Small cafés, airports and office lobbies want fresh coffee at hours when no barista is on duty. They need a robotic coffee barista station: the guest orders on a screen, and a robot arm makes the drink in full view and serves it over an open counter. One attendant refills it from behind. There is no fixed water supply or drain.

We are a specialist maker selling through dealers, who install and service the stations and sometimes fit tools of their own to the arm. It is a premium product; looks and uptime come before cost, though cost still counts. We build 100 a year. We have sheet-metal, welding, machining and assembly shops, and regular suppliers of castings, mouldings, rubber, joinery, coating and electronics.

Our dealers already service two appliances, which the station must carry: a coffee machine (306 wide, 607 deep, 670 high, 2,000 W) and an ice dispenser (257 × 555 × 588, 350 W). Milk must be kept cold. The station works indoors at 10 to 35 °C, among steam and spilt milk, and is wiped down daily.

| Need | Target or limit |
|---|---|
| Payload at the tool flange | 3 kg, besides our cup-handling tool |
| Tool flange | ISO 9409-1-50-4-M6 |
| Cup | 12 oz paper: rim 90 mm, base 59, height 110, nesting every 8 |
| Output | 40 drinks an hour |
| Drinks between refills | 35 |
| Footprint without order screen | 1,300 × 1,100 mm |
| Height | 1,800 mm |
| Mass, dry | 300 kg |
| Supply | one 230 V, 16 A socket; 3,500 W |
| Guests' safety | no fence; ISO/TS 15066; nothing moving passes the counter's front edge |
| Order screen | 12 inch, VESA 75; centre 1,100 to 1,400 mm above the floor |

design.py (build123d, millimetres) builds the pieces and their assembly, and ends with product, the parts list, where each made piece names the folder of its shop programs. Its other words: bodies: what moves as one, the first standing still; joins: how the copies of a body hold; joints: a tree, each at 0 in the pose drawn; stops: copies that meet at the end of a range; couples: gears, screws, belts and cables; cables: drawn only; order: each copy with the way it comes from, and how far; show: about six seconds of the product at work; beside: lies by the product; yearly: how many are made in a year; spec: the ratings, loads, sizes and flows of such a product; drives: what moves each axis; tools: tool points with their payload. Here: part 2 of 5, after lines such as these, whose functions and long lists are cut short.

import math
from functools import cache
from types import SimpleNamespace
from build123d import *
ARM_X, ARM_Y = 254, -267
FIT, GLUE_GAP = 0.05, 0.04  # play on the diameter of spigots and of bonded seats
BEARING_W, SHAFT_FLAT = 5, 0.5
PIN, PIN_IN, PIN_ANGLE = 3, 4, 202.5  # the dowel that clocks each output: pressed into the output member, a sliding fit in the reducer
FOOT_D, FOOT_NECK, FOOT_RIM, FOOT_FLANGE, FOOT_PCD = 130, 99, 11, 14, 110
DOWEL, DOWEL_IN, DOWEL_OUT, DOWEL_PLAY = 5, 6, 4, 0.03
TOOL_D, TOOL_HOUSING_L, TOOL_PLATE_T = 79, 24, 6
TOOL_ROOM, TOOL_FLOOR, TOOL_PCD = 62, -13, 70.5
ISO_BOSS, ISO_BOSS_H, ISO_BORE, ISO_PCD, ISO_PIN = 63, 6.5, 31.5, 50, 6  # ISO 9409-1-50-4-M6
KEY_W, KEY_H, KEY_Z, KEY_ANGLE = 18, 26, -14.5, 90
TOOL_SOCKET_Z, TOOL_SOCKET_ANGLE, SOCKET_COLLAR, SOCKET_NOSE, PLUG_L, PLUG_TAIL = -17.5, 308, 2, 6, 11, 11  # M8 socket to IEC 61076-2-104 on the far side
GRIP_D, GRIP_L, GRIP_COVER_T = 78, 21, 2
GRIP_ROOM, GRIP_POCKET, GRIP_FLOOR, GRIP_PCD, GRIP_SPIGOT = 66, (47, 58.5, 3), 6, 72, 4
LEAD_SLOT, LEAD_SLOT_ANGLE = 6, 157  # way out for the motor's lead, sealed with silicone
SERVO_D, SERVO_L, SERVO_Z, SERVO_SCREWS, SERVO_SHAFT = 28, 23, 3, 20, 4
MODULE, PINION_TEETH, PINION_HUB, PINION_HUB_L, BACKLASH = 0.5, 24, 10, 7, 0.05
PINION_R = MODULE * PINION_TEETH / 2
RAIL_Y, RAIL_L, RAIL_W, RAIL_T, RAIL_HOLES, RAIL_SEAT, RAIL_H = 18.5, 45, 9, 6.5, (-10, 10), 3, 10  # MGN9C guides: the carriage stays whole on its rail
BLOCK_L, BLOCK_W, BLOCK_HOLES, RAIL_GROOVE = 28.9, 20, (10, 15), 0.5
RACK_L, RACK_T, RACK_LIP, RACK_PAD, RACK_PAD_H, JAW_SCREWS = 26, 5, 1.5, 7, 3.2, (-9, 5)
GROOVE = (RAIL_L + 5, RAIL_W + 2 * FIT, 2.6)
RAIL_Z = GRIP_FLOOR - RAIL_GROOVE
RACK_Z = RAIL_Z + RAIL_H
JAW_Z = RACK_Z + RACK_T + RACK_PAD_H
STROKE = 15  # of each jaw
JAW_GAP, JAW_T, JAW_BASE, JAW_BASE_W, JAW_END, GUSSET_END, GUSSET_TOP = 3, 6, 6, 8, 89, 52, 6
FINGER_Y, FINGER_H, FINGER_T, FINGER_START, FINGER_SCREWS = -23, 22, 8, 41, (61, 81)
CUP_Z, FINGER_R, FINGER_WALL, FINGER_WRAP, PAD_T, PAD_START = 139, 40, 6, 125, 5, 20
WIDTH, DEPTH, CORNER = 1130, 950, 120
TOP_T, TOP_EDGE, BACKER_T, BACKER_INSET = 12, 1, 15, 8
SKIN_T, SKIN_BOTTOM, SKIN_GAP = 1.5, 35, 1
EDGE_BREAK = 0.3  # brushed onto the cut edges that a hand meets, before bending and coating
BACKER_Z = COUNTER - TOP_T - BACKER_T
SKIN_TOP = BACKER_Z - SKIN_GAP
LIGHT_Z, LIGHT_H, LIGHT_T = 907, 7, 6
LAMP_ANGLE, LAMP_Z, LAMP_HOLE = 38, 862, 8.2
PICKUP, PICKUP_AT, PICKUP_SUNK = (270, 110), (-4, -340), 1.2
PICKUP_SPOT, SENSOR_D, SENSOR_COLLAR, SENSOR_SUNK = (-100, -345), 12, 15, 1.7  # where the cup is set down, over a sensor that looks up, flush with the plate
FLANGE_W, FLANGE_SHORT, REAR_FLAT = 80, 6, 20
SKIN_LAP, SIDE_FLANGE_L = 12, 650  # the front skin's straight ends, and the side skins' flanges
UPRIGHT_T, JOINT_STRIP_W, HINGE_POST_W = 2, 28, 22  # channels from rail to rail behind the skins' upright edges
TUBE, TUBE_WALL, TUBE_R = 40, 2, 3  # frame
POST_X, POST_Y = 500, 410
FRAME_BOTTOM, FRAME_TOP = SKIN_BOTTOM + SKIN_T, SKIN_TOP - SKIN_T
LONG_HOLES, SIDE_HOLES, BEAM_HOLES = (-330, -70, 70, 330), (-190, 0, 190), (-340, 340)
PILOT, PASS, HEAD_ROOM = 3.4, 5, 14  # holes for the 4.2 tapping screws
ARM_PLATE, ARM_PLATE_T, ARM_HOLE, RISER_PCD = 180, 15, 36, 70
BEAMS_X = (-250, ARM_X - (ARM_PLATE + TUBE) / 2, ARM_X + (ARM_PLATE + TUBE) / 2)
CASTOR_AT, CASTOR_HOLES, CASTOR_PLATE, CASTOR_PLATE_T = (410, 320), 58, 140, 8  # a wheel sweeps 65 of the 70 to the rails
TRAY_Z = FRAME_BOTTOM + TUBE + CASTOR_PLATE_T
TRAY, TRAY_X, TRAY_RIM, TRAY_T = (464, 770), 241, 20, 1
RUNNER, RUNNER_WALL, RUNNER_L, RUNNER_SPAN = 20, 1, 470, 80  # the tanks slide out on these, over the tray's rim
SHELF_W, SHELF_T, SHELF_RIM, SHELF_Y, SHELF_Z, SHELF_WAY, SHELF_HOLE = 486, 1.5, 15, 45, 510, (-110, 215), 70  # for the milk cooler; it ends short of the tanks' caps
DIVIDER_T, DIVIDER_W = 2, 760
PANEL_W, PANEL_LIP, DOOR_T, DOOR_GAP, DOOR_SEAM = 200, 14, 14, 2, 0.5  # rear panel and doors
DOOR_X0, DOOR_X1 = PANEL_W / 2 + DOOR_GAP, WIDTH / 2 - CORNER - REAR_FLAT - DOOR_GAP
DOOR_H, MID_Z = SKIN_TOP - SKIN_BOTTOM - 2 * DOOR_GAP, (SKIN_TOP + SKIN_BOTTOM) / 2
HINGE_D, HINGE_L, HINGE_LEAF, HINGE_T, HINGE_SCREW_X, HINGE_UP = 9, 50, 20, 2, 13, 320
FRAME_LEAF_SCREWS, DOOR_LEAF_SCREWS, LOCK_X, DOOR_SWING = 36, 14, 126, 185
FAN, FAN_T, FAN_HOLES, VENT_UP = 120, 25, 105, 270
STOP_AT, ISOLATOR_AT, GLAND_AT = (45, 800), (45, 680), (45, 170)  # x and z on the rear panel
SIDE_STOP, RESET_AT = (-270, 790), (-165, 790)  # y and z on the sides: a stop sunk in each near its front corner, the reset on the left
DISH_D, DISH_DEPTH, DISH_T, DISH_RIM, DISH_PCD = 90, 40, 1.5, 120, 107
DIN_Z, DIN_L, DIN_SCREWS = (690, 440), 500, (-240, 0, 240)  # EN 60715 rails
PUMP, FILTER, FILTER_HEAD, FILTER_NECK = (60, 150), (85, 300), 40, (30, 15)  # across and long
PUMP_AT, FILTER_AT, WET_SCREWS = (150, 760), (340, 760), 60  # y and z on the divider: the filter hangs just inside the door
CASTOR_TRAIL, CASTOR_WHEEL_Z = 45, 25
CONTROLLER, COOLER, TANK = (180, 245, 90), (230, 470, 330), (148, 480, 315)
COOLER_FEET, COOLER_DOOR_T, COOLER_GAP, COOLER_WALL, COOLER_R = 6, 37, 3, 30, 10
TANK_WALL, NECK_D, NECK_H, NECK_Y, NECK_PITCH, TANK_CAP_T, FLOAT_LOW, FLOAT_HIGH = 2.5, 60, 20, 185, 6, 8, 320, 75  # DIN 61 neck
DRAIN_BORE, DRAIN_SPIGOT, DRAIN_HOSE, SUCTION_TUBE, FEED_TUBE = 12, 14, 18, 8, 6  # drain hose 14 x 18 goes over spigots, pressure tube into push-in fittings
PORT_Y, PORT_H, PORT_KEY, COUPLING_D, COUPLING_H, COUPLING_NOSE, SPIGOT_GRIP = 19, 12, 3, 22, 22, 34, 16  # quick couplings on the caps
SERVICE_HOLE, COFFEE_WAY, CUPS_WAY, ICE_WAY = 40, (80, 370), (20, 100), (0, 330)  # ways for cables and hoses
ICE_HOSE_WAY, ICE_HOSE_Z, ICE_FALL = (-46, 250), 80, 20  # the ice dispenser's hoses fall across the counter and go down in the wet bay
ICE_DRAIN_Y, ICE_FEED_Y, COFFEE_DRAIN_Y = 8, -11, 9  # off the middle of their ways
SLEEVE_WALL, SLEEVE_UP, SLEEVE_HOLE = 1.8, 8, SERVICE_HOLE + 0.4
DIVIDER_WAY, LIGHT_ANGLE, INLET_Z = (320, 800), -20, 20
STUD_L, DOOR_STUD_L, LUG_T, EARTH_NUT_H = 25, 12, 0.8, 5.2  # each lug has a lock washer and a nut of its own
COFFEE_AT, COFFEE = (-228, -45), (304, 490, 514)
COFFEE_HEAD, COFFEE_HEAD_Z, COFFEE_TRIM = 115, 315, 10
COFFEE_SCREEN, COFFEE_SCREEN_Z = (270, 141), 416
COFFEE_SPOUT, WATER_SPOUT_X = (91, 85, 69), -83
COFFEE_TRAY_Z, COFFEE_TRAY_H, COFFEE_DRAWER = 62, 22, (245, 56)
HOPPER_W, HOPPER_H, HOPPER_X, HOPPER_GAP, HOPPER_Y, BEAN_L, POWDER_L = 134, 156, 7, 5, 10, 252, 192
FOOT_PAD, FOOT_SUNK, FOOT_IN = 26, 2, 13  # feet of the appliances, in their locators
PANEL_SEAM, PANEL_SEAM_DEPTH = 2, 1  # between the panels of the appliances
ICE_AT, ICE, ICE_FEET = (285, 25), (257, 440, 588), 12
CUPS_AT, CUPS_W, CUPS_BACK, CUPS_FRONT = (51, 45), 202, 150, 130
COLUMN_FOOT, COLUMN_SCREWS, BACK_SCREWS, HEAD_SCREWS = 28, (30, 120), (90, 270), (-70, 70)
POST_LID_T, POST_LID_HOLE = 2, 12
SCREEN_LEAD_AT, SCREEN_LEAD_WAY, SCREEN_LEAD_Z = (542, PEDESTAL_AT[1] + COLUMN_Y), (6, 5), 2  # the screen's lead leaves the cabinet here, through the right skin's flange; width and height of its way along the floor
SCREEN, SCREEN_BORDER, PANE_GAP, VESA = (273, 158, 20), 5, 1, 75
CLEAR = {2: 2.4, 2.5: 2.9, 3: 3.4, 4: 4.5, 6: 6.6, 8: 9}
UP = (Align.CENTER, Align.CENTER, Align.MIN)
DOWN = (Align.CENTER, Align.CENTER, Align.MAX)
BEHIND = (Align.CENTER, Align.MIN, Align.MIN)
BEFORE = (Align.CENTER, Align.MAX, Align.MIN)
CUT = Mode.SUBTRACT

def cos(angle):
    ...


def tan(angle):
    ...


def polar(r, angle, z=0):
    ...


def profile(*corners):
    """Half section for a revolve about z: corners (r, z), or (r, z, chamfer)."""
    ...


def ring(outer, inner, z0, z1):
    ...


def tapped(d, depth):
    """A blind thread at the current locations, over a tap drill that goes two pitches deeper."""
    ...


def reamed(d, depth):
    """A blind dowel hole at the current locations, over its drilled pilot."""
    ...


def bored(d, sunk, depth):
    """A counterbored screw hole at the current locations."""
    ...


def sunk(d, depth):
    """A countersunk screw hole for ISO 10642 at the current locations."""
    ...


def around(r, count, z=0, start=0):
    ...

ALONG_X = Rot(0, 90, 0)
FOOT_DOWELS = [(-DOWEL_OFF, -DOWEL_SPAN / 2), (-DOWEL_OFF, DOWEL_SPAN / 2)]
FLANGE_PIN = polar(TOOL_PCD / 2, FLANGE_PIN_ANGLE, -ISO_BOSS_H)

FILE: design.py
def make_tool_flange():
    """ISO 9409-1-50-4-M6, with the recess bored through for the gripper's motor."""
    back, pilot = -ISO_BOSS_H - TOOL_PLATE_T, (TOOL_ROOM - FIT) / 2
    with BuildPart() as part:
        revolve(profile((ISO_BORE / 2, 0, 0.6), (ISO_BOSS / 2, 0, 1), (ISO_BOSS / 2, -ISO_BOSS_H), (TOOL_D / 2, -ISO_BOSS_H, 0.3), (TOOL_D / 2, back), (pilot, back),
                        (pilot, back - 2, 0.4), (ISO_BORE / 2, back - 2)), Axis.Z)
        with Locations(around(ISO_PCD / 2, 4, 0, 45)):
            Hole(3)
        with Locations((0, ISO_PCD / 2)):
            reamed(ISO_PIN, DOWEL_IN)
        with Locations(around(TOOL_PCD / 2, 6, -ISO_BOSS_H)):
            bored(3, 3.2, TOOL_PLATE_T)
        with Locations(FLANGE_PIN):
            Cylinder((PIN + DOWEL_PLAY) / 2, TOOL_PLATE_T, align=DOWN, mode=CUT)
    return part.part


def make_tool_socket():
    """Four poles, keyed: 24 V, 0 V and CAN."""
    with BuildPart() as socket:
        revolve(profile((0, -8), (4, -8, 0.5), (4, 0), (5, 0), (5, SOCKET_COLLAR), (4, SOCKET_COLLAR), (4, SOCKET_COLLAR + SOCKET_NOSE, 0.4), (0, SOCKET_COLLAR + SOCKET_NOSE)), Axis.Z)
    return socket.part


def make_tool_plug():
    """The angled plug on the gripper's lead, with its coupling nut."""
    with BuildPart() as plug:
        revolve(profile((4, 0), (5, 0), (5, PLUG_L + 4.5, 1.5), (0, PLUG_L + 4.5), (0, SOCKET_NOSE), (4, SOCKET_NOSE)), Axis.Z)
        with Locations(Pos(0, 0, PLUG_L) * ALONG_X):
            Cylinder(3.2, PLUG_TAIL, align=UP)
    return plug.part


@cache
def make_potted_unit(*size):
    """A small sealed module."""
    with BuildPart() as unit:
        Box(*size, align=UP)
        fillet(unit.edges().filter_by(Axis.Z), 1.5)
    return unit.part


def make_teach_key():
    """A membrane key on the tool housing, for leading the arm by hand."""
    with BuildPart() as key:
        revolve(ring(TOOL_D + 1.2, TOOL_D, KEY_Z - KEY_W / 2, KEY_Z + KEY_W / 2), Axis.Z, revolution_arc=math.degrees(2 * KEY_H / TOOL_D))
    return key.part


# ---------------------------------------------------------------- gripper

RAIL_SCREWS = [(way * x, -way * RAIL_Y, RAIL_Z) for way in (1, -1) for x in RAIL_HOLES]
GRIP_PIN = polar(ISO_PCD / 2, 45)


def make_gripper_body():
    spigot, pocket = (ISO_BORE - FIT) / 2, SERVO_D / 2 + 0.2
    with BuildPart() as body:
        revolve(profile((4, GRIP_FLOOR), (GRIP_ROOM / 2, GRIP_FLOOR), (GRIP_ROOM / 2, GRIP_L), (GRIP_D / 2, GRIP_L), (GRIP_D / 2, 0.3 - ISO_BOSS_H, 0.3),
                        (ISO_BOSS / 2 + 0.5, 0.3 - ISO_BOSS_H), (ISO_BOSS / 2 + 0.5, 0), (spigot, 0), (spigot, -GRIP_SPIGOT, 0.4), (pocket, -GRIP_SPIGOT), (pocket, SERVO_Z), (4, SERVO_Z)), Axis.Z)
        with BuildSketch(Plane.XY.offset(GRIP_FLOOR)):  # room for the carriages; this and all below
            RectangleRounded(*GRIP_POCKET)
        extrude(amount=GRIP_L, mode=CUT)
        with BuildSketch(Plane.XY.offset(RAIL_Z)):  # grooves that locate the rails
            with GridLocations(0, 2 * RAIL_Y, 1, 2):
                RectangleRounded(*GROOVE)
        extrude(amount=RAIL_GROOVE, mode=CUT)
        with Locations(Rot(0, 0, LEAD_SLOT_ANGLE) * Pos(0, 0, SERVO_Z)):
            Box(GRIP_D, LEAD_SLOT, 10, align=(Align.MIN, Align.CENTER, Align.MAX), mode=CUT)
        with Locations(around(ISO_PCD / 2, 2, GRIP_FLOOR)):
            sunk(6, GRIP_FLOOR)
        with Locations(GRIP_PIN):
            Cylinder((ISO_PIN + DOWEL_PLAY) / 2, GRIP_FLOOR, align=UP, mode=CUT)
        with Locations(around(SERVO_SCREWS / 2, 2, GRIP_FLOOR)):
            Cylinder(CLEAR[2.5] / 2, GRIP_FLOOR - SERVO_Z, align=DOWN, mode=CUT)
        with Locations(RAIL_SCREWS):
            Cylinder(1.5, RAIL_Z, align=DOWN, mode=CUT)
        with Locations(around(GRIP_PCD / 2, 4, GRIP_L)):
            tapped(2, 5.5)
    return body.part


def make_gripper_cover():
    """The ends of its slots stop the jaws."""
    with BuildPart() as cover:
        with BuildSketch():
            Circle(GRIP_D / 2)
            with GridLocations(0, 2 * RAIL_Y, 1, 2):
                Rectangle(RACK_L + STROKE + 0.2, RACK_PAD + 0.6, mode=CUT)
            with PolarLocations(GRIP_PCD / 2, 4):
                Circle(CLEAR[2] / 2, mode=CUT)
        extrude(amount=GRIP_COVER_T)
    return cover.part


def make_servo():
    with BuildPart() as case:
        revolve(profile((0, SERVO_Z - SERVO_L), (SERVO_D / 2, SERVO_Z - SERVO_L, 1), (SERVO_D / 2, SERVO_Z), (3.95, SERVO_Z), (3.95, SERVO_Z + 2), (SERVO_SHAFT / 2 + 0.03, SERVO_Z + 2),
                        (SERVO_SHAFT / 2 + 0.03, SERVO_Z - 5), (0, SERVO_Z - 5)), Axis.Z)
        with Locations(around(SERVO_SCREWS / 2, 2, SERVO_Z)):
            Cylinder(1.25, 4.5, align=DOWN, mode=CUT)
    return case.part


def make_servo_shaft():
    with BuildPart() as shaft:
        revolve(profile((0, SERVO_Z - 4.9), (SERVO_SHAFT / 2, SERVO_Z - 4.9), (SERVO_SHAFT / 2, RACK_Z + RACK_T - 0.5, 0.3), (0, RACK_Z + RACK_T - 0.5)), Axis.Z)
        with Locations((SERVO_SHAFT / 2 - SHAFT_FLAT, 0, GRIP_FLOOR + 1)):
            Box(2, SERVO_SHAFT, 15, align=(Align.MIN, Align.CENTER, Align.MIN), mode=CUT)
    return shaft.part


def make_pinion():
    """Its teeth stand on z = 0, the hub hangs below."""
    base, tip, root = PINION_R * cos(20), PINION_R + MODULE, PINION_R - 1.25 * MODULE
    involute = lambda r: math.sqrt((r / base) ** 2 - 1) - math.acos(base / r) if r > base else 0
    half = lambda r: math.degrees((math.pi * MODULE / 2 - BACKLASH) / (2 * PINION_R) + involute(PINION_R) - involute(r))
    radii = (root, base, (base + PINION_R) / 2, PINION_R, (PINION_R + tip) / 2, tip)
    tooth = [(r, -half(r)) for r in radii] + [(r, half(r)) for r in radii[::-1]]
    with BuildPart() as pinion:
        with BuildSketch():
            Polygon(*[polar(r, a + 360 * k / PINION_TEETH) for k in range(PINION_TEETH) for r, a in tooth], align=None)
        extrude(amount=RACK_T)
        Cylinder(PINION_HUB / 2, PINION_HUB_L, align=DOWN)
        Cylinder(SERVO_SHAFT / 2 + 0.01, 3 * PINION_HUB_L, mode=CUT)
        with Locations(Pos(0, 0, -PINION_HUB_L / 2) * ALONG_X):
            Cylinder(1.5, PINION_HUB, align=UP, mode=CUT)
    return pinion.part


RACK_PITCH_Y = RAIL_Y - PINION_R
RACK_GAPS = [STROKE / 2 + k * math.pi * MODULE for k in range(-12, 4)]


def make_rack():
    """Sits on a carriage, whose datum side locates its lip; its pad passes through the cover to a jaw."""
    gap = (math.pi * MODULE / 2 + BACKLASH) / 2
    mouth, floor = gap + MODULE * tan(20), gap - 1.25 * MODULE * tan(20)
    with BuildPart() as rack:
        with BuildSketch(Plane.XY.offset(-RACK_LIP)):
            with Locations((0, -BLOCK_W / 2)):
                Rectangle(RACK_L, BLOCK_W / 2 + RACK_PITCH_Y + MODULE, align=(Align.CENTER, Align.MIN))
            with Locations([(x, RACK_PITCH_Y) for x in RACK_GAPS]):
                Polygon((-mouth, MODULE), (-floor, -1.25 * MODULE), (floor, -1.25 * MODULE), (mouth, MODULE), align=None, mode=CUT)
        extrude(amount=RACK_LIP + RACK_T)
        Box(RACK_L, BLOCK_W, RACK_LIP, align=DOWN, mode=CUT)
        Box(RACK_L, RACK_PAD, RACK_T + RACK_PAD_H, align=UP)
        with Locations((0, 0, RACK_T)), GridLocations(*BLOCK_HOLES, 2, 2):
            bored(3, 3, RACK_T)
        with Locations([(x, 0) for x in JAW_SCREWS]):
            Hole(1.5)
    return rack.part


def make_rail():
    with BuildPart() as rail:
        Box(RAIL_L, RAIL_W, RAIL_T, align=UP)
        with Locations((0, 0, RAIL_T - 2)), GridLocations(0, RAIL_W, 1, 2):  # ball tracks
            Box(RAIL_L, 1.6, 1.6, mode=CUT)
        with Locations([(x, 0, RAIL_T) for x in RAIL_HOLES]):
            bored(3, RAIL_T - RAIL_SEAT, RAIL_T)
    return rail.part


def make_carriage():
    with BuildPart() as block:
        with Locations((0, 0, 2)):
            Box(BLOCK_L, BLOCK_W, RAIL_H - 2, align=UP)
        Box(BLOCK_L, RAIL_W + 0.06, RAIL_T + 0.05, align=UP, mode=CUT)
        with Locations((0, 0, RAIL_T - 2)), GridLocations(0, RAIL_W, 1, 2):  # balls
            Box(BLOCK_L, 1.5, 1.54)
        with Locations((0, 0, RAIL_H)), GridLocations(*BLOCK_HOLES, 2, 2):
            Cylinder(1.5, 3.5, align=DOWN, mode=CUT)
    return block.part


FINGER_LOW, FINGER_HIGH = FINGER_Y - FINGER_H / 2, FINGER_Y + FINGER_H / 2
NEAR_BLADE = [(FINGER_LOW, JAW_Z), (FINGER_LOW, JAW_END), (FINGER_HIGH, JAW_END), (FINGER_HIGH, GUSSET_END), (GUSSET_TOP, JAW_Z)]
JAW_STEP = JAW_Z + JAW_BASE + 4
FAR_BLADE = [(FINGER_LOW, JAW_STEP), (FINGER_LOW, JAW_END), (FINGER_HIGH, JAW_END), (FINGER_HIGH, GUSSET_END), (GUSSET_TOP, JAW_STEP + 5),
             (RAIL_Y + JAW_BASE_W / 2, JAW_STEP - 1), (RAIL_Y + JAW_BASE_W / 2, JAW_Z), (-2, JAW_Z), (-10, JAW_STEP)]  # steps over the near jaw's base
HOLLOW_CORNERS = [(y, round(z, 3)) for y, z in (NEAR_BLADE[3], FAR_BLADE[4], FAR_BLADE[8])]


def jaw(blade, way):
    """A gusseted blade on a base that is screwed to a rack; way is 1 for the near jaw and -1 for the far one."""
    reach = JAW_GAP + JAW_T + (STROKE + RACK_L) / 2
    with BuildPart() as part:
        with BuildSketch(Plane.YZ.offset(way * (JAW_GAP + JAW_T / 2))) as outline:
            Polygon(*blade, align=None)
            fillet(outline.vertices().filter_by(lambda v: (v.X, round(v.Y, 3)) in HOLLOW_CORNERS), 6)
        extrude(amount=JAW_T / 2, both=True)
        with Locations((way * (JAW_GAP + JAW_T - reach / 2), -way * RAIL_Y, JAW_Z)):
            Box(reach, JAW_BASE_W, JAW_BASE, align=UP)
        with Locations([(way * (x - STROKE / 2), -way * RAIL_Y, JAW_Z) for x in JAW_SCREWS]):
            Cylinder(CLEAR[3] / 2, JAW_BASE, align=UP, mode=CUT)
        with Locations([Pos(0, FINGER_Y, z) * ALONG_X for z in FINGER_SCREWS]):
            Cylinder(2, 2 * (JAW_GAP + JAW_T), mode=CUT)
    return part.part


def make_near_jaw():
    return jaw(NEAR_BLADE, 1)


def make_far_jaw():
    return jaw(FAR_BLADE, -1)


def make_finger():
    """A bar that ends in an arc round the cup. The cup's axis is z, the bar points along -y."""
    inner, start = JAW_GAP + JAW_T, FINGER_START - CUP_Z
    with BuildPart() as finger:
        with BuildSketch() as outline:
            Circle(FINGER_R + FINGER_WALL)
            Polygon((inner, 0), (inner, start), (inner + FINGER_T, start), (inner + FINGER_T, 0), align=None)
            Circle(FINGER_R, mode=CUT)
            Polygon((inner, start), (CUP_Z, start), polar(CUP_Z, FINGER_WRAP - 90), (0, 0), (inner, -inner), align=None, mode=Mode.INTERSECT)
            fillet(outline.vertices().filter_by(lambda v: abs(v.X - inner - FINGER_T) < 0.01 and v.Y > start + 1), 8)
            fillet(outline.vertices().sort_by(Axis.Y)[-2:], 2.5)
            chamfer(outline.vertices().group_by(Axis.Y)[0].sort_by(Axis.X)[-1], 4)
        extrude(amount=FINGER_H / 2, both=True)
        with Locations([Pos(inner + FINGER_T, z - CUP_Z) * ALONG_X for z in FINGER_SCREWS]):
            bored(4, 4, FINGER_T)
    return finger.part


def make_finger_pad():
    """Closed-cell sponge that takes the paper cup's taper. Shut, the pads leave 70, so they meet the cup 4 before the jaws' stop."""
    with BuildPart() as pad:
        revolve(ring(2 * FINGER_R, 2 * (FINGER_R - PAD_T), 2 - FINGER_H / 2, FINGER_H / 2 - 2), Axis.Z, revolution_arc=FINGER_WRAP - PAD_START - 6)
    return pad.part


# ---------------------------------------------------------------- sheet metal features


def folded(plane, t, *corners, radius=None):
    """Section of a sheet t thick along a centre line through corners, bent on an inside radius (t, if none is given)."""
    with BuildSketch(plane) as section:
        with BuildLine():
            FilletPolyline(*corners, radius=(radius or t) + t / 2)
        trace(line_width=t)
    return section.sketch


def channel(plane, t, width, height):
    """A U that stands on its back, with these outside sizes."""
    x = (width - t) / 2
    return folded(plane, t, (-x, height), (-x, t / 2), (x, t / 2), (x, height))


def pan(width, length, height, t, gap=0.2):
    """A sheet on z = 0 with four flanges folded up, and corners that close to a gap."""
    with BuildPart() as part:
        extrude(channel(Plane.XZ, t, width, height), amount=length / 2 - 2 * t, both=True)
        extrude(channel(Plane.YZ, t, length, height), amount=width / 2 - 2 * t, both=True)
        with Locations((0, 0, 3 * t)):
            with GridLocations(0, length - t, 1, 2):
                Box(width, t, height - 3 * t, align=UP)
            with GridLocations(width - t, 0, 2, 1):
                Box(t, length - 2 * (t + gap), height - 3 * t, align=UP)
    return part.part


def break_edges(sheet, size, t=SKIN_T):
    """Chamfers the outline and the slots of a sheet t thick on both sides; its round holes lie under heads and rims. Size 0 leaves the piece as it is cut."""
    cut, sides = set(), set()
    for face in sheet.faces():
        narrow = 2 * face.area <= t * sum(edge.length for edge in face.edges()) + 0.01
        (cut if narrow else sides).update(edge for wire in face.wires() if len(wire.edges()) > 2 for edge in wire.edges())
    if size:
        chamfer([edge for edge in sheet.edges() if edge in cut and edge in sides], size)


SKIN_H = SKIN_TOP - SKIN_BOTTOM


def skin_flanges(face, length, holes):
    """Adds the top and bottom flanges of an upright skin; face lies in the middle of its outside, with x along it and z pointing in."""
    across = Plane(face.origin, x_dir=face.y_dir, z_dir=face.x_dir)
    with Locations(face), GridLocations(0, SKIN_H, 1, 2):
        Box(length + 4, 7 * SKIN_T, 4 * SKIN_T, mode=CUT)  # reliefs
    extrude(channel(across, SKIN_T, SKIN_H, FLANGE_W), amount=length / 2, both=True)
    with Locations(face), Locations([Pos(x, 0, WIDTH / 2 - POST_X) * Rot(90, 0, 0) for x in holes]):
        Cylinder(PILOT / 2, SKIN_H, mode=CUT)


# ---------------------------------------------------------------- cabinet

SKIN_X, SKIN_Y = (WIDTH - SKIN_T) / 2, (DEPTH - SKIN_T) / 2
FLAT_X, FLAT_Y = WIDTH / 2 - CORNER, DEPTH / 2 - CORNER
LAMP_PLACE = Pos(FLAT_X, -FLAT_Y, LAMP_Z) * Rot(0, 0, LAMP_ANGLE - 90) * Pos(CORNER, 0, 0) * ALONG_X


def make_front_skin(edge=EDGE_BREAK):
    with BuildPart() as skin:
        extrude(folded(Plane.XY, SKIN_T, (-SKIN_X, SKIN_LAP - FLAT_Y), (-SKIN_X, -SKIN_Y), (SKIN_X, -SKIN_Y), (SKIN_X, SKIN_LAP - FLAT_Y), radius=CORNER - SKIN_T), amount=SKIN_H / 2, both=True)
        skin_flanges(Plane((0, -DEPTH / 2, 0), x_dir=(1, 0, 0), z_dir=(0, 1, 0)), 2 * (FLAT_X - FLANGE_SHORT), LONG_HOLES)
        break_edges(skin, edge)
        with Locations(Pos(0, 0, -MID_Z) * LAMP_PLACE):
            Cylinder(LAMP_HOLE / 2, 8, mode=CUT)
    return skin.part


def on_rear(x, z):
    """On the outside of the rear wall, looking out."""
    return Plane((x, DEPTH / 2, z), x_dir=(-1, 0, 0), z_dir=(0, 1, 0)).location


HINGE_X = DOOR_X1 + DOOR_GAP / 2
FRAME_LEAF_HOLES = [(HINGE_X + HINGE_SCREW_X, up + z / 2) for up in (-HINGE_UP, HINGE_UP) for z in (-FRAME_LEAF_SCREWS, FRAME_LEAF_SCREWS)]
DOOR_LEAF_HOLES = [(HINGE_X - HINGE_SCREW_X, up + z / 2) for up in (-HINGE_UP, HINGE_UP) for z in (-DOOR_LEAF_SCREWS, DOOR_LEAF_SCREWS)]


def on_side(y, z, way=1):
    """On the outside of the right (1) or left (-1) wall, looking out."""
    return Plane((way * WIDTH / 2, y, z), x_dir=(0, way, 0), z_dir=(way, 0, 0)).location


DISH_HOLES = around(DISH_PCD / 2, 4, 0, 45)


def side_skin(way, edge):
    """One side with its rear corner; the left one (-1) is drawn turned over."""
    with BuildPart() as skin:
        extrude(folded(Plane.XY, SKIN_T, (FLAT_X - REAR_FLAT, SKIN_Y), (SKIN_X, SKIN_Y), (SKIN_X, SKIN_LAP + SKIN_GAP - FLAT_Y), radius=CORNER - SKIN_T), amount=SKIN_H / 2, both=True)
        skin_flanges(Plane((WIDTH / 2, 0, 0), x_dir=(0, 1, 0), z_dir=(-1, 0, 0)), SIDE_FLANGE_L, SIDE_HOLES)
        break_edges(skin, edge)
        with Locations([on_rear(*p) for p in FRAME_LEAF_HOLES]):
            Cylinder(PASS / 2, 4, mode=CUT)
        with Locations(on_side(SIDE_STOP[0], way * (SIDE_STOP[1] - MID_Z))):
            Cylinder(DISH_D / 2 + DISH_T + 0.5, 4, mode=CUT)
            with Locations(DISH_HOLES):
                Cylinder(PILOT / 2, 4, mode=CUT)
        if way < 0:
            with Locations(on_side(RESET_AT[0], MID_Z - RESET_AT[1])):
                Cylinder(22.3 / 2, 4, mode=CUT)
        else:
            with Locations((*SCREEN_LEAD_AT, -SKIN_H / 2)):  # for the screen's lead
                Cylinder(POST_LID_HOLE / 2, 4, mode=CUT)
    return skin.part


def make_right_skin(edge=EDGE_BREAK):
    return side_skin(1, edge)


def make_left_skin(edge=EDGE_BREAK):
    return side_skin(-1, edge)


UPRIGHT_D = WIDTH / 2 - SKIN_T - POST_X - TUBE / 2
HINGE_POST_X = FLAT_X - REAR_FLAT + 0.5


def upright(width, edge):
    """A channel that spans from the rails' outer faces to the skins."""
    with BuildPart() as part:
        extrude(channel(Plane.XY, UPRIGHT_T, UPRIGHT_D, width), amount=(FRAME_TOP - FRAME_BOTTOM) / 2, both=True)
        break_edges(part, edge, UPRIGHT_T)
    return part.part


def make_joint_strip(edge=EDGE_BREAK):
    """Front and side skin lap on it, and are bonded to it."""
    return upright(JOINT_STRIP_W, edge)


def make_hinge_post(edge=EDGE_BREAK):
    """Backs a side skin's rear edge, and takes the hinges' screws."""
    with BuildPart() as post:
        add(upright(HINGE_POST_W, edge))
        with Locations([Pos(-UPRIGHT_D / 2, x - HINGE_POST_X, z) * ALONG_X for x, z in FRAME_LEAF_HOLES]):
            Cylinder(PILOT / 2, UPRIGHT_T, align=UP, mode=CUT)
    return post.part


def make_rear_panel(edge=EDGE_BREAK):
    """A hat section between the doors, which close on its lips."""
    web, lip = (PANEL_W - SKIN_T) / 2, DEPTH / 2 - DOOR_T - SKIN_T / 2
    with BuildPart() as panel:
        extrude(folded(Plane.XY, SKIN_T, (-PANEL_W / 2 - PANEL_LIP, lip), (-web, lip), (-web, SKIN_Y), (web, SKIN_Y), (web, lip), (PANEL_W / 2 + PANEL_LIP, lip)),
                amount=SKIN_H / 2 - 2 * SKIN_T, both=True)
        skin_flanges(Plane((0, DEPTH / 2, 0), x_dir=(1, 0, 0), z_dir=(0, -1, 0)), PANEL_W - 4 * FLANGE_SHORT, LONG_HOLES[1:3])
        break_edges(panel, edge)
        for (x, z), d in ((STOP_AT, 22.3), (ISOLATOR_AT, 22.3), (GLAND_AT, 20.3)):
            with Locations(on_rear(x, z - MID_Z)):
                Cylinder(d / 2, 4, mode=CUT)
    return panel.part


DOOR_MID = (DOOR_X0 + DOOR_X1) / 2

def make_door(edge=EDGE_BREAK):
    """A shallow pan on its face, with a vent at each end; turned over, it is the other door."""
    with BuildPart() as door:
        add(pan(DOOR_X1 - DOOR_X0, DOOR_H, DOOR_T, SKIN_T, DOOR_SEAM))
        with GridLocations(DOOR_X1 - DOOR_X0, DOOR_H, 2, 2):
            Box(6 * SKIN_T, 6 * SKIN_T, 6 * SKIN_T, mode=CUT)  # corner reliefs
        with BuildSketch():
            with GridLocations(0, 2 * VENT_UP, 1, 2):
                with GridLocations(0, 11, 1, 9):
                    SlotOverall(FAN - 30, 6)
                with GridLocations(FAN_HOLES, FAN_HOLES, 2, 2):
                    Circle(PASS / 2)
            with Locations((LOCK_X - DOOR_MID, 0)):
                add(lock_section(0.15))
            with Locations([(x - DOOR_MID, z) for x, z in DOOR_LEAF_HOLES]):
                Circle(PILOT / 2)
        extrude(amount=SKIN_T, mode=CUT)
        break_edges(door, edge)
    return door.part


def frame_tube(length, holes=()):
    """Square tube along y. Its screws go in from inside the cabinet through wide holes, and bear on the bare inside of the top wall."""
    with BuildPart() as tube:
        with BuildSketch(Plane.XZ):
            RectangleRounded(TUBE, TUBE, TUBE_R)
            RectangleRounded(TUBE - 2 * TUBE_WALL, TUBE - 2 * TUBE_WALL, TUBE_R - TUBE_WALL, mode=CUT)
        extrude(amount=length / 2, both=True)
        for y in holes:
            with Locations((0, y, TUBE / 2)):
                Cylinder(PASS / 2, TUBE_WALL, align=DOWN, mode=CUT)
            with Locations((0, y, -TUBE / 2)):
                Cylinder(HEAD_ROOM / 2, TUBE_WALL, align=UP, mode=CUT)
    return tube.part


def make_post():
    with BuildPart() as post:
        add(frame_tube(FRAME_TOP - FRAME_BOTTOM))
        chamfer(post.faces().filter_by(Axis.Y).edges(), EDGE_BREAK)  # its ends stay open
    return post.part


def make_long_rail():
    return frame_tube(2 * POST_X - TUBE, LONG_HOLES)


def make_side_rail():
    return frame_tube(2 * POST_Y - TUBE, SIDE_HOLES)


def make_cross_rail():
    return frame_tube(2 * POST_Y - TUBE)


def make_beam():
    return frame_tube(2 * POST_Y - TUBE, BEAM_HOLES)


def make_castor_plate():
    """Lies on the bottom rails in a corner, notched for the post."""
    reach = POST_X - CASTOR_AT[0]
    with BuildPart() as plate:
        with BuildSketch():
            with Locations((reach + 10 - CASTOR_PLATE / 2,) * 2):
                Rectangle(CASTOR_PLATE, CASTOR_PLATE)
            with Locations((reach, reach)):
                Rectangle(TUBE + 12, TUBE + 12, mode=CUT)
            with GridLocations(CASTOR_HOLES, CASTOR_HOLES, 2, 2):
                Circle(3, mode=CUT)
        extrude(amount=CASTOR_PLATE_T)
    return plate.part


def make_arm_plate():
    """Welded between two beams."""
    with BuildPart() as plate:
        Box(ARM_PLATE, ARM_PLATE, ARM_PLATE_T, align=DOWN)
        Hole(ARM_HOLE / 2)
        with PolarLocations(RISER_PCD / 2, 4):
            Hole(4)
    return plate.part


def make_arm_riser():
    """Brings the arm plate up through the counter."""
    height = TOP_T + BACKER_T
    with BuildPart() as riser:
        revolve(profile((ARM_HOLE / 2, 0, 1), (FOOT_D / 2, 0, 0.5), (FOOT_D / 2, -height, 0.5), (ARM_HOLE / 2, -height, 1)), Axis.Z)
        with Locations(around(RISER_PCD / 2, 4)):
            bored(8, 10, height)
        with Locations(around(FOOT_PCD / 2, 4, 0, 45)):
            tapped(6, 13)
        with Locations(FOOT_DOWELS):
            reamed(DOWEL, DOWEL_IN)
    return riser.part


def make_tray():
    """Floor of the wet or the dry bay. It has no holes, and its corners are welded shut and ground, so it holds 6 l."""
    with BuildPart() as tray:
        add(pan(*TRAY, TRAY_RIM, TRAY_T))
    return tray.part


def make_runner():
    with BuildPart() as runner:
        with BuildSketch(Plane.XZ):
            RectangleRounded(RUNNER, RUNNER, 2 * RUNNER_WALL)
            RectangleRounded(RUNNER - 2 * RUNNER_WALL, RUNNER - 2 * RUNNER_WALL, RUNNER_WALL, mode=CUT)
        extrude(amount=RUNNER_L / 2, both=True)
    return runner.part


SHELF_L = POST_X - (TUBE + DIVIDER_T) / 2
SHELF_X = -(DIVIDER_T + SHELF_L) / 2


def make_shelf():
    """Holds the milk cooler over the tanks, between the divider and a rail. Its far rim stands up as a stop; that at the door hangs down."""
    y, z = (SHELF_W - SHELF_T) / 2, SHELF_T / 2
    with BuildPart() as shelf:
        extrude(folded(Plane.YZ, SHELF_T, (-y, SHELF_RIM), (-y, z), (y, z), (y, SHELF_T - SHELF_RIM)), amount=SHELF_L / 2, both=True)
        with Locations((SHELF_WAY[0] - SHELF_X, SHELF_WAY[1] - SHELF_Y)):
            Hole(SHELF_HOLE / 2)
    return shelf.part


DIVIDER_H = BACKER_Z - TUBE - TRAY_Z
DIN_HOLES = [(y, z) for z in DIN_Z for y in DIN_SCREWS]
WET_HOLES = [(y + way * WET_SCREWS / 2, z) for y, z in (PUMP_AT, FILTER_AT) for way in (-1, 1)]


def make_divider():
    """Parts the wet bay from the dry one, braces the frame and carries the electrics."""
    with BuildPart() as divider:
        with BuildSketch(Plane.YZ):
            with Locations((0, TRAY_Z)):
                Rectangle(DIVIDER_W, DIVIDER_H, align=(Align.CENTER, Align.MIN))
            with Locations(DIN_HOLES + WET_HOLES):
                Circle(PILOT / 2, mode=CUT)
            with Locations(DIVIDER_WAY):
                Circle(SERVICE_HOLE / 2, mode=CUT)
        extrude(amount=DIVIDER_T / 2, both=True)
    return divider.part


def at(origin, x, y):
    return origin[0] + x, origin[1] + y


def appliance_feet(size):
    return [(x * (size[0] / 2 - FOOT_IN), y) for x in (-1, 1) for y in (FOOT_IN + 5, size[1] - 40)]


LOCATORS = [at(COFFEE_AT, *p) for p in appliance_feet(COFFEE)] + [at(ICE_AT, *p) for p in appliance_feet(ICE)]
SERVICE_WAYS = [at(COFFEE_AT, *COFFEE_WAY), at(CUPS_AT, *CUPS_WAY), at(ICE_AT, *ICE_WAY), ICE_HOSE_WAY]
COLUMN_HOLES = [(way * (CUPS_W / 2 - 10), y) for way in (-1, 1) for y in COLUMN_SCREWS]
SKIN_SCREWS = ([(x, -POST_Y) for x in LONG_HOLES], [(POST_X, y) for y in SIDE_HOLES], [(-POST_X, y) for y in SIDE_HOLES], [(x, POST_Y) for x in LONG_HOLES[1:3]])
BEAM_SCREWS = [(x, y) for x in BEAMS_X for y in BEAM_HOLES]
LIGHT_WAY = Vector(FLAT_X, -FLAT_Y) + polar(CORNER - BACKER_INSET - 4, LIGHT_ANGLE)  # a notch behind the strip, for its lead


def make_countertop():
    with BuildPart() as top:
        with BuildSketch():
            RectangleRounded(WIDTH, DEPTH, CORNER)
            with Locations((ARM_X, ARM_Y)):
                Circle(FOOT_D / 2 + 0.5, mode=CUT)
            with Locations(SERVICE_WAYS):
                Circle(SLEEVE_HOLE / 2, mode=CUT)
            with Locations([at(CUPS_AT, *p) for p in COLUMN_HOLES]):
                Circle(PILOT / 2, mode=CUT)
        extrude(amount=-TOP_T)
        chamfer(top.faces().sort_by(Axis.Z)[-1].outer_wire().edges(), TOP_EDGE)
        with BuildSketch():
            with Locations(PICKUP_AT):
                SlotOverall(PICKUP[0] + 0.6, PICKUP[1] + 0.6)
        extrude(amount=-PICKUP_SUNK, mode=CUT)
        with Locations(LOCATORS):
            Cylinder(FOOT_PAD / 2 + 0.5, FOOT_SUNK, align=DOWN, mode=CUT)
        with Locations(PICKUP_SPOT):
            Cylinder(SENSOR_COLLAR / 2 + 0.5, SENSOR_SUNK, align=DOWN, mode=CUT)
            Cylinder(SENSOR_D / 2 + 0.25, TOP_T, align=DOWN, mode=CUT)
    return top.part


def make_backer():
    """Plywood under the countertop; its edge, set back, carries the light strip."""
    with BuildPart() as backer:
        with BuildSketch():
            RectangleRounded(WIDTH - 2 * BACKER_INSET, DEPTH - 2 * BACKER_INSET, CORNER - BACKER_INSET)
            with Locations((ARM_X, ARM_Y)):
                Circle(FOOT_D / 2 + 1.5, mode=CUT)
            with Locations(*SERVICE_WAYS, PICKUP_SPOT):
                Circle(SLEEVE_HOLE / 2, mode=CUT)
            with Locations(*[p for side in SKIN_SCREWS for p in side], LIGHT_WAY):
                Circle(HEAD_ROOM / 2, mode=CUT)
            with Locations(BEAM_SCREWS):
                Circle(1.5, mode=CUT)
        extrude(amount=BACKER_T)
    return backer.part


def make_counter_sleeve():
    """Lines a way through the counter, and stands proud to keep spills off the electrics."""
    with BuildPart() as sleeve:
        revolve(ring(SERVICE_HOLE, SERVICE_HOLE - 2 * SLEEVE_WALL, -TOP_T - BACKER_T, SLEEVE_UP), Axis.Z)
    return sleeve.part


def make_pickup_plate(edge=EDGE_BREAK):
    with BuildPart() as plate:
        with BuildSketch():
            SlotOverall(*PICKUP)
            with Locations(Vector(PICKUP_SPOT) - Vector(PICKUP_AT)):  # for the sensor, sealed with silicone
                Circle(SENSOR_COLLAR / 2 + 0.5, mode=CUT)
        extrude(amount=SKIN_T)
        break_edges(plate, edge)
    return plate.part


def make_light_strip():
    x, y = WIDTH / 2 - BACKER_INSET + LIGHT_T / 2, DEPTH / 2 - BACKER_INSET + LIGHT_T / 2
    with BuildPart() as strip:
        extrude(folded(Plane.XY, LIGHT_T, (-x, 1 - FLAT_Y), (-x, -y), (x, -y), (x, 1 - FLAT_Y), radius=CORNER - BACKER_INSET), amount=LIGHT_H, dir=(0, 0, 1))
    return strip.part




def make_castor_top():
    """Its top is z = 0."""
    with BuildPart() as plate:
        with BuildSketch():
            RectangleRounded(73, 73, 6)
            with GridLocations(CASTOR_HOLES, CASTOR_HOLES, 2, 2):
                Circle(CLEAR[6] / 2, mode=CUT)
        extrude(amount=-4)
        revolve(profile((0, -4), (10, -4), (10, -10), (14, -10), (14, -14), (0, -14)), Axis.Z)  # king pin
    return plate.part


def make_castor():
    """Swivel body with its levelling pad screwed down; an open spanner reaches the pad's hexagon under the skins."""
    height = TRAY_Z - CASTOR_PLATE_T
    with BuildPart() as castor:
        revolve(profile((10.05, -4.05), (30, -4.05), (30, -22, 4), (8, -22), (8, 12 - height), (21, 12 - height, 4), (21, -height), (0, -height), (0, -14.05), (14.05, -14.05),
                        (14.05, -9.95), (10.05, -9.95)), Axis.Z)
        with BuildSketch(Plane.XY.offset(12 - height)):
            RegularPolygon(17 / 2, 6, major_radius=False)
        extrude(amount=10)
        with Locations((-30, 0, -14)), GridLocations(0, 32, 1, 2):  # cheeks
            Box(44, 5, 45, align=DOWN)
        with Locations(Pos(-CASTOR_TRAIL, 0, CASTOR_WHEEL_Z - height) * Rot(90, 0, 0)):
            Cylinder(4, 30)
    return castor.part


def make_castor_wheel():
    with BuildPart() as wheel:
        with Locations(Pos(-CASTOR_TRAIL, 0, CASTOR_WHEEL_Z - TRAY_Z + CASTOR_PLATE_T) * Rot(90, 0, 0)):
            Cylinder(22, 25)
            Cylinder(4, 25, mode=CUT)
    return wheel.part


def hinge_leaf(way, screws):
    """Lies on z = 0 beside the pin, which runs along y."""
    with BuildPart() as leaf:
        with Locations((way * (HINGE_LEAF + HINGE_D / 2 + 0.5) / 2, 0)):
            Box(HINGE_LEAF - HINGE_D / 2 - 0.5, HINGE_L, HINGE_T, align=UP)
        with Locations((way * HINGE_SCREW_X, 0)), GridLocations(0, screws, 1, 2):
            Hole(PASS / 2)
    return leaf.part


HINGE_PIN = Pos(0, 0, HINGE_D / 2) * Rot(90, 0, 0)


def make_frame_leaf():
    with BuildPart() as leaf:
        add(hinge_leaf(-1, FRAME_LEAF_SCREWS))
        with GridLocations(0, 0.75 * HINGE_L, 1, 2):
            Box(HINGE_D, HINGE_L / 4, HINGE_T, align=(Align.MAX, Align.CENTER, Align.MIN))
            with Locations(HINGE_PIN):
                Cylinder(HINGE_D / 2, HINGE_L / 4)
        with Locations(HINGE_PIN):
            Cylinder(2.5, HINGE_L)
    return leaf.part


def make_door_leaf():
    with BuildPart() as leaf:
        add(hinge_leaf(1, DOOR_LEAF_SCREWS))
        Box(HINGE_D, HINGE_L / 2 - 0.2, HINGE_T, align=(Align.MIN, Align.CENTER, Align.MIN))
        with Locations(HINGE_PIN):
            Cylinder(HINGE_D / 2, HINGE_L / 2 - 0.2)
            Cylinder(2.55, HINGE_L, mode=CUT)
    return leaf.part


def lock_section(play=0):
    with BuildSketch() as section:
        Circle(9.5 + play)
        Rectangle(20, 16 + 2 * play, mode=Mode.INTERSECT)
    return section.sketch


def make_lock_barrel():
    with BuildPart() as barrel:
        Cylinder(11.5, 2.5, align=UP)
        extrude(lock_section(), amount=-16)
        Hole(6.55)
    return barrel.part


def make_lock_plug():
    with BuildPart() as plug:
        revolve(profile((0, 3.2), (7.5, 3.2), (7.5, 2.6), (6.5, 2.6), (6.5, -16.1), (0, -16.1)), Axis.Z)
        with Locations((0, 0, 3.2)):
            Box(1.6, 7, 12, mode=CUT)  # keyway
    return plug.part


def make_lock_cam():
    """With the head of the screw that holds it on the plug."""
    with BuildPart() as cam:
        with BuildSketch(Plane.XY.offset(-16.1)):
            SlotCenterPoint((13.5, 0), (0, 0), 16)
        extrude(amount=-2)
        with BuildSketch(Plane.XY.offset(-16.1)):
            RegularPolygon(4, 6, major_radius=False)
        extrude(amount=-5.5)
    return cam.part


@cache
def make_panel_nut(thread, flats, height):
    with BuildPart() as nut:
        with BuildSketch():
            RegularPolygon(flats / 2, 6, major_radius=False)
            Circle(thread / 2, mode=CUT)
        extrude(amount=-height)
    return nut.part


@cache
def make_panel_body(thread, length, collar, height, bore=0):
    """The threaded body of a lamp, sensor, gland or switch; its collar seats on z = 0."""
    with BuildPart() as body:
        revolve(profile((bore / 2, -length), (thread / 2, -length, 0.5), (thread / 2, 0), (collar / 2, 0), (collar / 2, height, min(height / 2, 2)), (bore / 2, height)), Axis.Z)
    return body.part


def make_stop_head():
    with BuildPart() as head:
        revolve(profile((0, 11), (10, 11), (10, 20), (20, 20), (20, 39, 7), (0, 39)), Axis.Z)
    return head.part


def make_stop_dish():
    """Sinks a stop button level with the wall, and is wide enough for a palm."""
    r = DISH_D / 2
    with BuildPart() as dish:
        revolve(profile((22.3 / 2, -DISH_DEPTH), (r, -DISH_DEPTH, 2), (r, DISH_T, 1), (DISH_RIM / 2, DISH_T), (DISH_RIM / 2, 0), (r + DISH_T, 0),
                        (r + DISH_T, -DISH_DEPTH - DISH_T, 3), (22.3 / 2, -DISH_DEPTH - DISH_T)), Axis.Z)
        with Locations(DISH_HOLES):
            Cylinder(PASS / 2, DISH_T, align=UP, mode=CUT)
    return dish.part


def make_isolator_knob():
    with BuildPart() as knob:
        with Locations((0, 0, 8)):
            Cylinder(17, 6, align=UP)
            Box(10, 42, 24, align=UP)
    return knob.part


def make_lock_nut():
    """ISO 10511 M4, with its nylon ring."""
    with BuildPart() as nut:
        with BuildSketch():
            RegularPolygon(7 / 2, 6, major_radius=False)
            Circle(2, mode=CUT)
        extrude(amount=3.2)
        revolve(profile((2, 3.2), (3.3, 3.2), (3.3, 5, 0.5), (2, 5)), Axis.Z)
    return nut.part


def make_earth_nut():
    """ISO 4032 M6."""
    with BuildPart() as nut:
        with BuildSketch():
            RegularPolygon(10 / 2, 6, major_radius=False)
            Circle(3, mode=CUT)
        extrude(amount=EARTH_NUT_H)
    return nut.part


@cache
def make_weld_stud(length):
    """ISO 13918 PT, M6."""
    with BuildPart() as stud:
        revolve(profile((0, 0), (3.75, 0), (3.75, LUG_T), (3, LUG_T), (3, length, 0.5), (0, length)), Axis.Z)
    return stud.part


def make_grommet(hole, bore, flange, lip, t=2):
    """For a panel t thick, whose face is z = 0."""
    with BuildPart() as grommet:
        revolve(profile((bore / 2, lip, 0.4), (flange / 2, lip, 0.6), (flange / 2, 0), (hole / 2, 0), (hole / 2, -t), (flange / 2, -t), (flange / 2, -t - lip, 0.6), (bore / 2, -t - lip, 0.4)), Axis.Z)
    return grommet.part


def make_lock_washer():
    """DIN 6798 A 6.4, as it lies tightened."""
    with BuildPart() as washer:
        revolve(ring(11, 6.4, 0, LUG_T), Axis.Z)
    return washer.part


def make_earth_lug():
    with BuildPart() as lug:
        with BuildSketch():
            Circle(5.5)
            Rectangle(10, 4, align=(Align.MIN, Align.CENTER))
            Circle(6.4 / 2, mode=CUT)
        extrude(amount=LUG_T)
        with Locations(Pos(9, 0, 2.5) * ALONG_X):
            Cylinder(2.4, 8, align=UP)
    return lug.part


def make_contact_block():
    with BuildPart() as block:
        with Locations((0, 0, -16)):
            Box(30, 40, 32, align=DOWN)
    return block.part


def make_mains_plug():
    with BuildPart() as plug:
        revolve(profile((0, 0), (7, 0), (10, 25), (18.5, 32), (18.5, 58, 1), (0, 58)), Axis.Z)
        with Locations((0, 0, 58)), GridLocations(19, 0, 2, 1):
            Cylinder(2.4, 19, align=UP)
    return plug.part


def make_fan():
    with BuildPart() as fan:
        with BuildSketch():
            RectangleRounded(FAN, FAN, 6)
            Circle(FAN / 2 - 2, mode=CUT)
            with GridLocations(FAN_HOLES, FAN_HOLES, 2, 2):
                Circle(4.3 / 2, mode=CUT)
        extrude(amount=FAN_T)
        with Locations((0, 0, 3)):
            Cylinder(21, FAN_T - 3, align=UP)
        with Locations((0, 0, FAN_T)), PolarLocations(39, 4, 45):  # struts
            Box(40, 4, 2.5, align=DOWN)
        with Locations([p * Rot(0, 0, 360 * k / 7) * Rot(35, 0, 0) for k, p in enumerate(around(37, 7, 12))]):  # blades
            Box(37, 24, 1.5)
    return fan.part


def make_din_rail():
    """EN 60715, 35 x 7.5, along x."""
    with BuildPart() as rail:
        extrude(folded(Plane.YZ, 1, (-17.5, 7), (-13, 7), (-13, 0.5), (13, 0.5), (13, 7), (17.5, 7), radius=0.3), amount=DIN_L / 2, both=True)
        with Locations([(x, 0) for x in DIN_SCREWS]):
            Hole(PASS / 2)
    return rail.part


@cache
def make_din_unit(width, height, depth):
    """A unit whose foot clips round the rail, with a row of terminals above and below."""
    with BuildPart() as unit:
        with Locations((0, 0, 4.5)):
            Box(width, height, depth, align=UP)
        Box(width, 32, 7.5, align=UP, mode=CUT)
        with Locations((0, 0, 7)):
            Box(width, 35, 1, mode=CUT)
        with Locations((0, 0, 4.5 + depth)), GridLocations(0, height, 1, 2):
            Box(width, 30, 18, align=DOWN, mode=CUT)
    return unit.part


def make_controller():
    with BuildPart() as box:
        Box(*CONTROLLER, align=UP)
        fillet(box.edges().filter_by(Axis.Z), 6)
        with Locations((0, 0, CONTROLLER[2])), GridLocations(12, 0, 8, 1):  # fins
            Box(6, CONTROLLER[1] - 80, 8, align=DOWN, mode=CUT)
    return box.part


def make_tank():
    with BuildPart() as room:
        with Locations((0, 0, TANK_WALL)):
            Box(*(size - 2 * TANK_WALL for size in TANK), align=UP)
        fillet(room.edges(), 20 - TANK_WALL)
    with BuildPart() as tank:
        Box(*TANK, align=UP)
        fillet(tank.edges(), 20)
        add(room.part, mode=CUT)
        with Locations((0, NECK_Y, TANK[2] + NECK_H)):
            Cylinder(NECK_D / 2, NECK_H, align=DOWN)
            Cylinder(NECK_D / 2 - 4, 2 * NECK_H, align=DOWN, mode=CUT)
        with Locations((0, NECK_Y - 135, TANK[2])):  # handle
            Box(24, 140, 36, align=UP)
            Box(24, 104, 24, align=UP, mode=CUT)
    return tank.part


def tank_cap(stem, ports, bore):
    """Screws on a tank's neck. It has a vent, a float switch on a stem with an M8 socket, and the keyed spigots of quick couplings."""
    top = TANK_CAP_T + SOCKET_COLLAR
    with BuildPart() as cap:
        revolve(profile((0, top + SOCKET_NOSE), (4, top + SOCKET_NOSE, 0.4), (4, top), (5, top), (5, TANK_CAP_T), (NECK_D / 2 + 3, TANK_CAP_T, 2), (NECK_D / 2 + 3, -12), (NECK_D / 2, -12),
                        (NECK_D / 2, 0), (4, 0), (4, 30 - stem), (12, 30 - stem, 2), (12, 5 - stem, 2), (4, 5 - stem), (4, -stem), (0, -stem)), Axis.Z)
        with Locations([(0, y, TANK_CAP_T) for y in ports]):
            Cylinder(bore / 2 + 2, PORT_H, align=UP)
            Box(bore + 6, PORT_KEY, PORT_H / 2, align=UP)
            Cylinder(bore / 2, 2 * PORT_H, mode=CUT)
        with Locations((PORT_Y, 0)):
            Cylinder(1.5, TANK_CAP_T, align=UP, mode=CUT)
    return cap.part


def make_water_cap():
    with BuildPart() as cap:
        add(tank_cap(FLOAT_LOW, [-PORT_Y], SUCTION_TUBE))
        with Locations((0, -PORT_Y)):  # dip tube
            Cylinder(SUCTION_TUBE / 2 + 1, FLOAT_LOW + 5, align=DOWN)
            Cylinder(SUCTION_TUBE / 2, FLOAT_LOW + 5, align=DOWN, mode=CUT)
    return cap.part


def make_waste_cap():
    return tank_cap(FLOAT_HIGH, [-PORT_Y, PORT_Y], DRAIN_BORE)


def nose(lean):
    return Pos(0, 0, COUPLING_H) * Rot(0, lean, 0)


@cache
def make_coupling(bore, lean):
    """The hose's half of a quick coupling, with its thumb latch; its valve shuts as it comes off. The nose leans from upright toward x."""
    with BuildPart() as coupling:
        revolve(profile((0, 0), (COUPLING_D / 2, 0), (COUPLING_D / 2, COUPLING_H + 9, 3), (0, COUPLING_H + 9)), Axis.Z)
        with Locations(nose(lean)):
            Cylinder(DRAIN_SPIGOT / 2, COUPLING_NOSE, align=UP)
            Cylinder(bore / 2, COUPLING_NOSE, align=UP, mode=CUT)
        with Locations((-COUPLING_D / 2, 0, PORT_H / 2 + 1)):
            Box(5, 10, 9, align=UP)
        Cylinder(bore / 2 + 2.05, PORT_H, align=UP, mode=CUT)
        Box(bore + 6.1, PORT_KEY + 0.1, PORT_H / 2, align=UP, mode=CUT)
        Cylinder(bore / 2 - 0.05, COUPLING_H + 3, align=UP, mode=CUT)
    return coupling.part


COOLER_PIN = Vector(COOLER_R - COOLER[0] / 2, COOLER[1] / 2 - COOLER_R, COOLER_FEET)
COOLER_MOUTH = COOLER[1] / 2 - COOLER_DOOR_T - COOLER_GAP


def make_milk_cooler():
    """Stands on four feet; two lugs carry the pins of its door."""
    with BuildPart() as cooler:
        with Locations((0, COOLER_MOUTH, COOLER_FEET)):
            Box(COOLER[0], COOLER_MOUTH + COOLER[1] / 2, COOLER[2], align=BEFORE)
        fillet(cooler.edges().filter_by(Axis.Z).group_by(Axis.Y)[0], COOLER_R)
        with Locations((0, COOLER_MOUTH, COOLER_FEET + COOLER_WALL)):
            Box(COOLER[0] - 2 * COOLER_WALL, 340, COOLER[2] - 2 * COOLER_WALL, align=BEFORE, mode=CUT)
        with Locations((0, (COOLER_MOUTH - COOLER[1] / 2) / 2)), GridLocations(COOLER[0] - 50, COOLER[1] - 90, 2, 2):
            Cylinder(12, COOLER_FEET, align=UP)
        with Locations(COOLER_PIN, COOLER_PIN + Vector(0, 0, COOLER[2] - 3)):
            with Locations((0, 6)):
                Box(12, COOLER_DOOR_T + COOLER_GAP, 3, align=BEFORE)
        with Locations(COOLER_PIN, COOLER_PIN + Vector(0, 0, COOLER[2] - 15)):
            Cylinder(3, 15, align=UP)
    return cooler.part


def make_cooler_door():
    """Its magnetic gasket holds it shut."""
    with BuildPart() as door:
        with Locations((0, COOLER[1] / 2, COOLER_FEET + 3.05)):
            Box(COOLER[0], COOLER_DOOR_T, COOLER[2] - 6.1, align=BEFORE)
        fillet(door.edges().filter_by(Axis.Z).group_by(Axis.Y)[-1], COOLER_R)
        with Locations((0, COOLER_MOUTH, COOLER_FEET + 20)):
            Box(COOLER[0] - 40, COOLER_GAP, COOLER[2] - 40, align=BEHIND)
        with Locations((COOLER[0] / 2 - 30, COOLER[1] / 2, COOLER_FEET + COOLER[2] / 2)):  # grip
            Box(20, 36, 100, mode=CUT)
        with Locations(COOLER_PIN, COOLER_PIN + Vector(0, 0, COOLER[2] - 16)):
            Cylinder(3.05, 16, align=UP, mode=CUT)
    return door.part


@cache
def make_wall_unit(d, length):
    """A pump or a filter's head that hangs from a foot with two screws; z = 0 is the wall, y is up."""
    with BuildPart() as unit:
        Box(WET_SCREWS + 16, 20, 3, align=UP)
        Box(WET_SCREWS - 20, 20, d / 2 + 8, align=UP)
        with Locations(Pos(0, -10, d / 2 + 8) * Rot(90, 0, 0)):
            Cylinder(d / 2, length, align=UP)
        with GridLocations(WET_SCREWS, 0, 2, 1):
            Cylinder(PASS / 2, 3, align=UP, mode=CUT)
    return unit.part


FILTER_SEAT = Pos(0, -10 - FILTER_HEAD, FILTER[0] / 2 + 8) * Rot(-90, 0, 0)


def make_filter_head():
    with BuildPart() as head:
        add(make_wall_unit(FILTER[0], FILTER_HEAD))
        with Locations(FILTER_SEAT):
            Cylinder(FILTER_NECK[0] / 2 + 0.05, FILTER_NECK[1], align=UP, mode=CUT)
    return head.part


def make_filter_cartridge():
    """Its neck locks in the head with a quarter turn."""
    r, neck = FILTER[0] / 2, FILTER_NECK[0] / 2
    with BuildPart() as cartridge:
        revolve(profile((0, FILTER_HEAD - FILTER[1]), (r, FILTER_HEAD - FILTER[1], 8), (r, 0, 4), (neck, 0), (neck, FILTER_NECK[1], 1), (0, FILTER_NECK[1])), Axis.Z)
    return cartridge.part


# ---------------------------------------------------------------- coffee machine and ice dispenser, bought whole


def appliance_case(size, floor, way):
    """A closed sheet case on four feet, with a way for its lines in the floor and vents behind."""
    with BuildPart() as case:
        with Locations((0, 0, floor)):
            Box(size[0], size[1], size[2] - floor, align=BEHIND)
        with Locations((0, 2, floor + 2)):
            Box(size[0] - 4, size[1] - 4, size[2] - floor - 4, align=BEHIND, mode=CUT)
        with Locations([(x, y, -FOOT_SUNK) for x, y in appliance_feet(size)]):
            Cylinder(FOOT_PAD / 2 - 0.1, floor + FOOT_SUNK, align=UP)
        with Locations((*way, floor)):  # a bridge over the way takes the lines' ends
            Box(SERVICE_HOLE + 14, SERVICE_HOLE - 8, INLET_Z + 2 - floor, align=UP)
            Cylinder(SERVICE_HOLE / 2 + 2, INLET_Z - floor, align=UP, mode=CUT)
        with Locations([(0, size[1], 200 + 14 * k) for k in range(10)]):
            Box(size[0] - 100, 6, 6, mode=CUT)
        with Locations((0, 2 * PANEL_SEAM, floor)), GridLocations(size[0], 0, 2, 1):  # seams between front and side panels
            Box(2 * PANEL_SEAM_DEPTH, PANEL_SEAM, size[2], align=BEHIND, mode=CUT)
    return case.part


def make_coffee_case():
    with BuildPart() as case:
        add(appliance_case(COFFEE, 2, COFFEE_WAY))
        with Locations((0, 0, COFFEE_HEAD_Z)):
            Box(COFFEE[0], COFFEE_HEAD - 6, COFFEE[2] - COFFEE_HEAD_Z, align=BEFORE)
        with Locations((0, 0, 4)):
            Box(COFFEE_DRAWER[0], 2, COFFEE_DRAWER[1], align=BEHIND, mode=CUT)
        with Locations((*at(COFFEE_WAY, 0, COFFEE_DRAIN_Y), INLET_Z + 2)):  # drain spigot
            Cylinder(DRAIN_SPIGOT / 2, SPIGOT_GRIP + 2, align=DOWN)
            Cylinder(DRAIN_BORE / 2, SPIGOT_GRIP + 2, align=DOWN, mode=CUT)
    return case.part


def make_coffee_bezel():
    with BuildPart() as bezel:
        with Locations((0, 6 - COFFEE_HEAD, COFFEE_HEAD_Z)):
            Box(COFFEE[0] + 2, 6, COFFEE[2] + 1 - COFFEE_HEAD_Z, align=BEFORE)
        with Locations((0, -COFFEE_HEAD, COFFEE_SCREEN_Z)):
            Box(COFFEE_SCREEN[0] + 2 * PANE_GAP, 6, COFFEE_SCREEN[1] + 2 * PANE_GAP, mode=CUT)
        with Locations((0, -COFFEE_HEAD, COFFEE_HEAD_Z + COFFEE_TRIM)):
            Box(COFFEE[0] + 2, 3, COFFEE_TRIM, align=BEHIND, mode=CUT)
    return bezel.part


def make_coffee_trim():
    """The bright bar under the screen."""
    with BuildPart() as trim:
        with Locations((0, 3 - COFFEE_HEAD, COFFEE_HEAD_Z + COFFEE_TRIM)):
            Box(COFFEE[0] + 2, 5, COFFEE_TRIM, align=BEFORE)
        fillet(trim.edges().filter_by(Axis.X).group_by(Axis.Y)[0], 2)
    return trim.part


def make_coffee_screen():
    with BuildPart() as screen:
        with Locations((0, 1.6 - COFFEE_HEAD, COFFEE_SCREEN_Z)):
            Box(COFFEE_SCREEN[0], 2.8, COFFEE_SCREEN[1])
    return screen.part


def make_coffee_spout():
    with BuildPart() as spout:
        with Locations((0, 0, COFFEE_HEAD_Z - COFFEE_SPOUT[2])):
            Box(*COFFEE_SPOUT, align=BEFORE)
            with Locations((0, 20 - COFFEE_SPOUT[1])), GridLocations(20, 0, 2, 1):  # outlets
                Cylinder(4, 20, align=UP, mode=CUT)
    return spout.part


def make_water_spout():
    with BuildPart() as spout:
        Cylinder(7.5, COFFEE_SPOUT[2] - 1, align=DOWN)
        Hole(4)
    return spout.part


def make_coffee_tray():
    with BuildPart() as tray:
        with Locations((0, 0, COFFEE_TRAY_Z)):
            Box(COFFEE[0], COFFEE_HEAD, COFFEE_TRAY_H, align=BEFORE)
        with Locations((0, -COFFEE_HEAD / 2, COFFEE_TRAY_Z + COFFEE_TRAY_H)), GridLocations(12, 0, 23, 1):  # grille
            Box(5, COFFEE_HEAD - 24, COFFEE_TRAY_H - 3, align=DOWN, mode=CUT)
    return tray.part


@cache
def make_hopper(length):
    with BuildPart() as hopper:
        Box(HOPPER_W, length, HOPPER_H, align=BEHIND)
        fillet(hopper.edges().filter_by(Axis.Z), 4)
        with Locations((0, 3, 3)):
            Box(HOPPER_W - 6, length - 6, HOPPER_H - 6, align=BEHIND, mode=CUT)
        with Locations((0, length / 2)):  # gate
            Cylinder(20, 3, align=UP, mode=CUT)
    return hopper.part
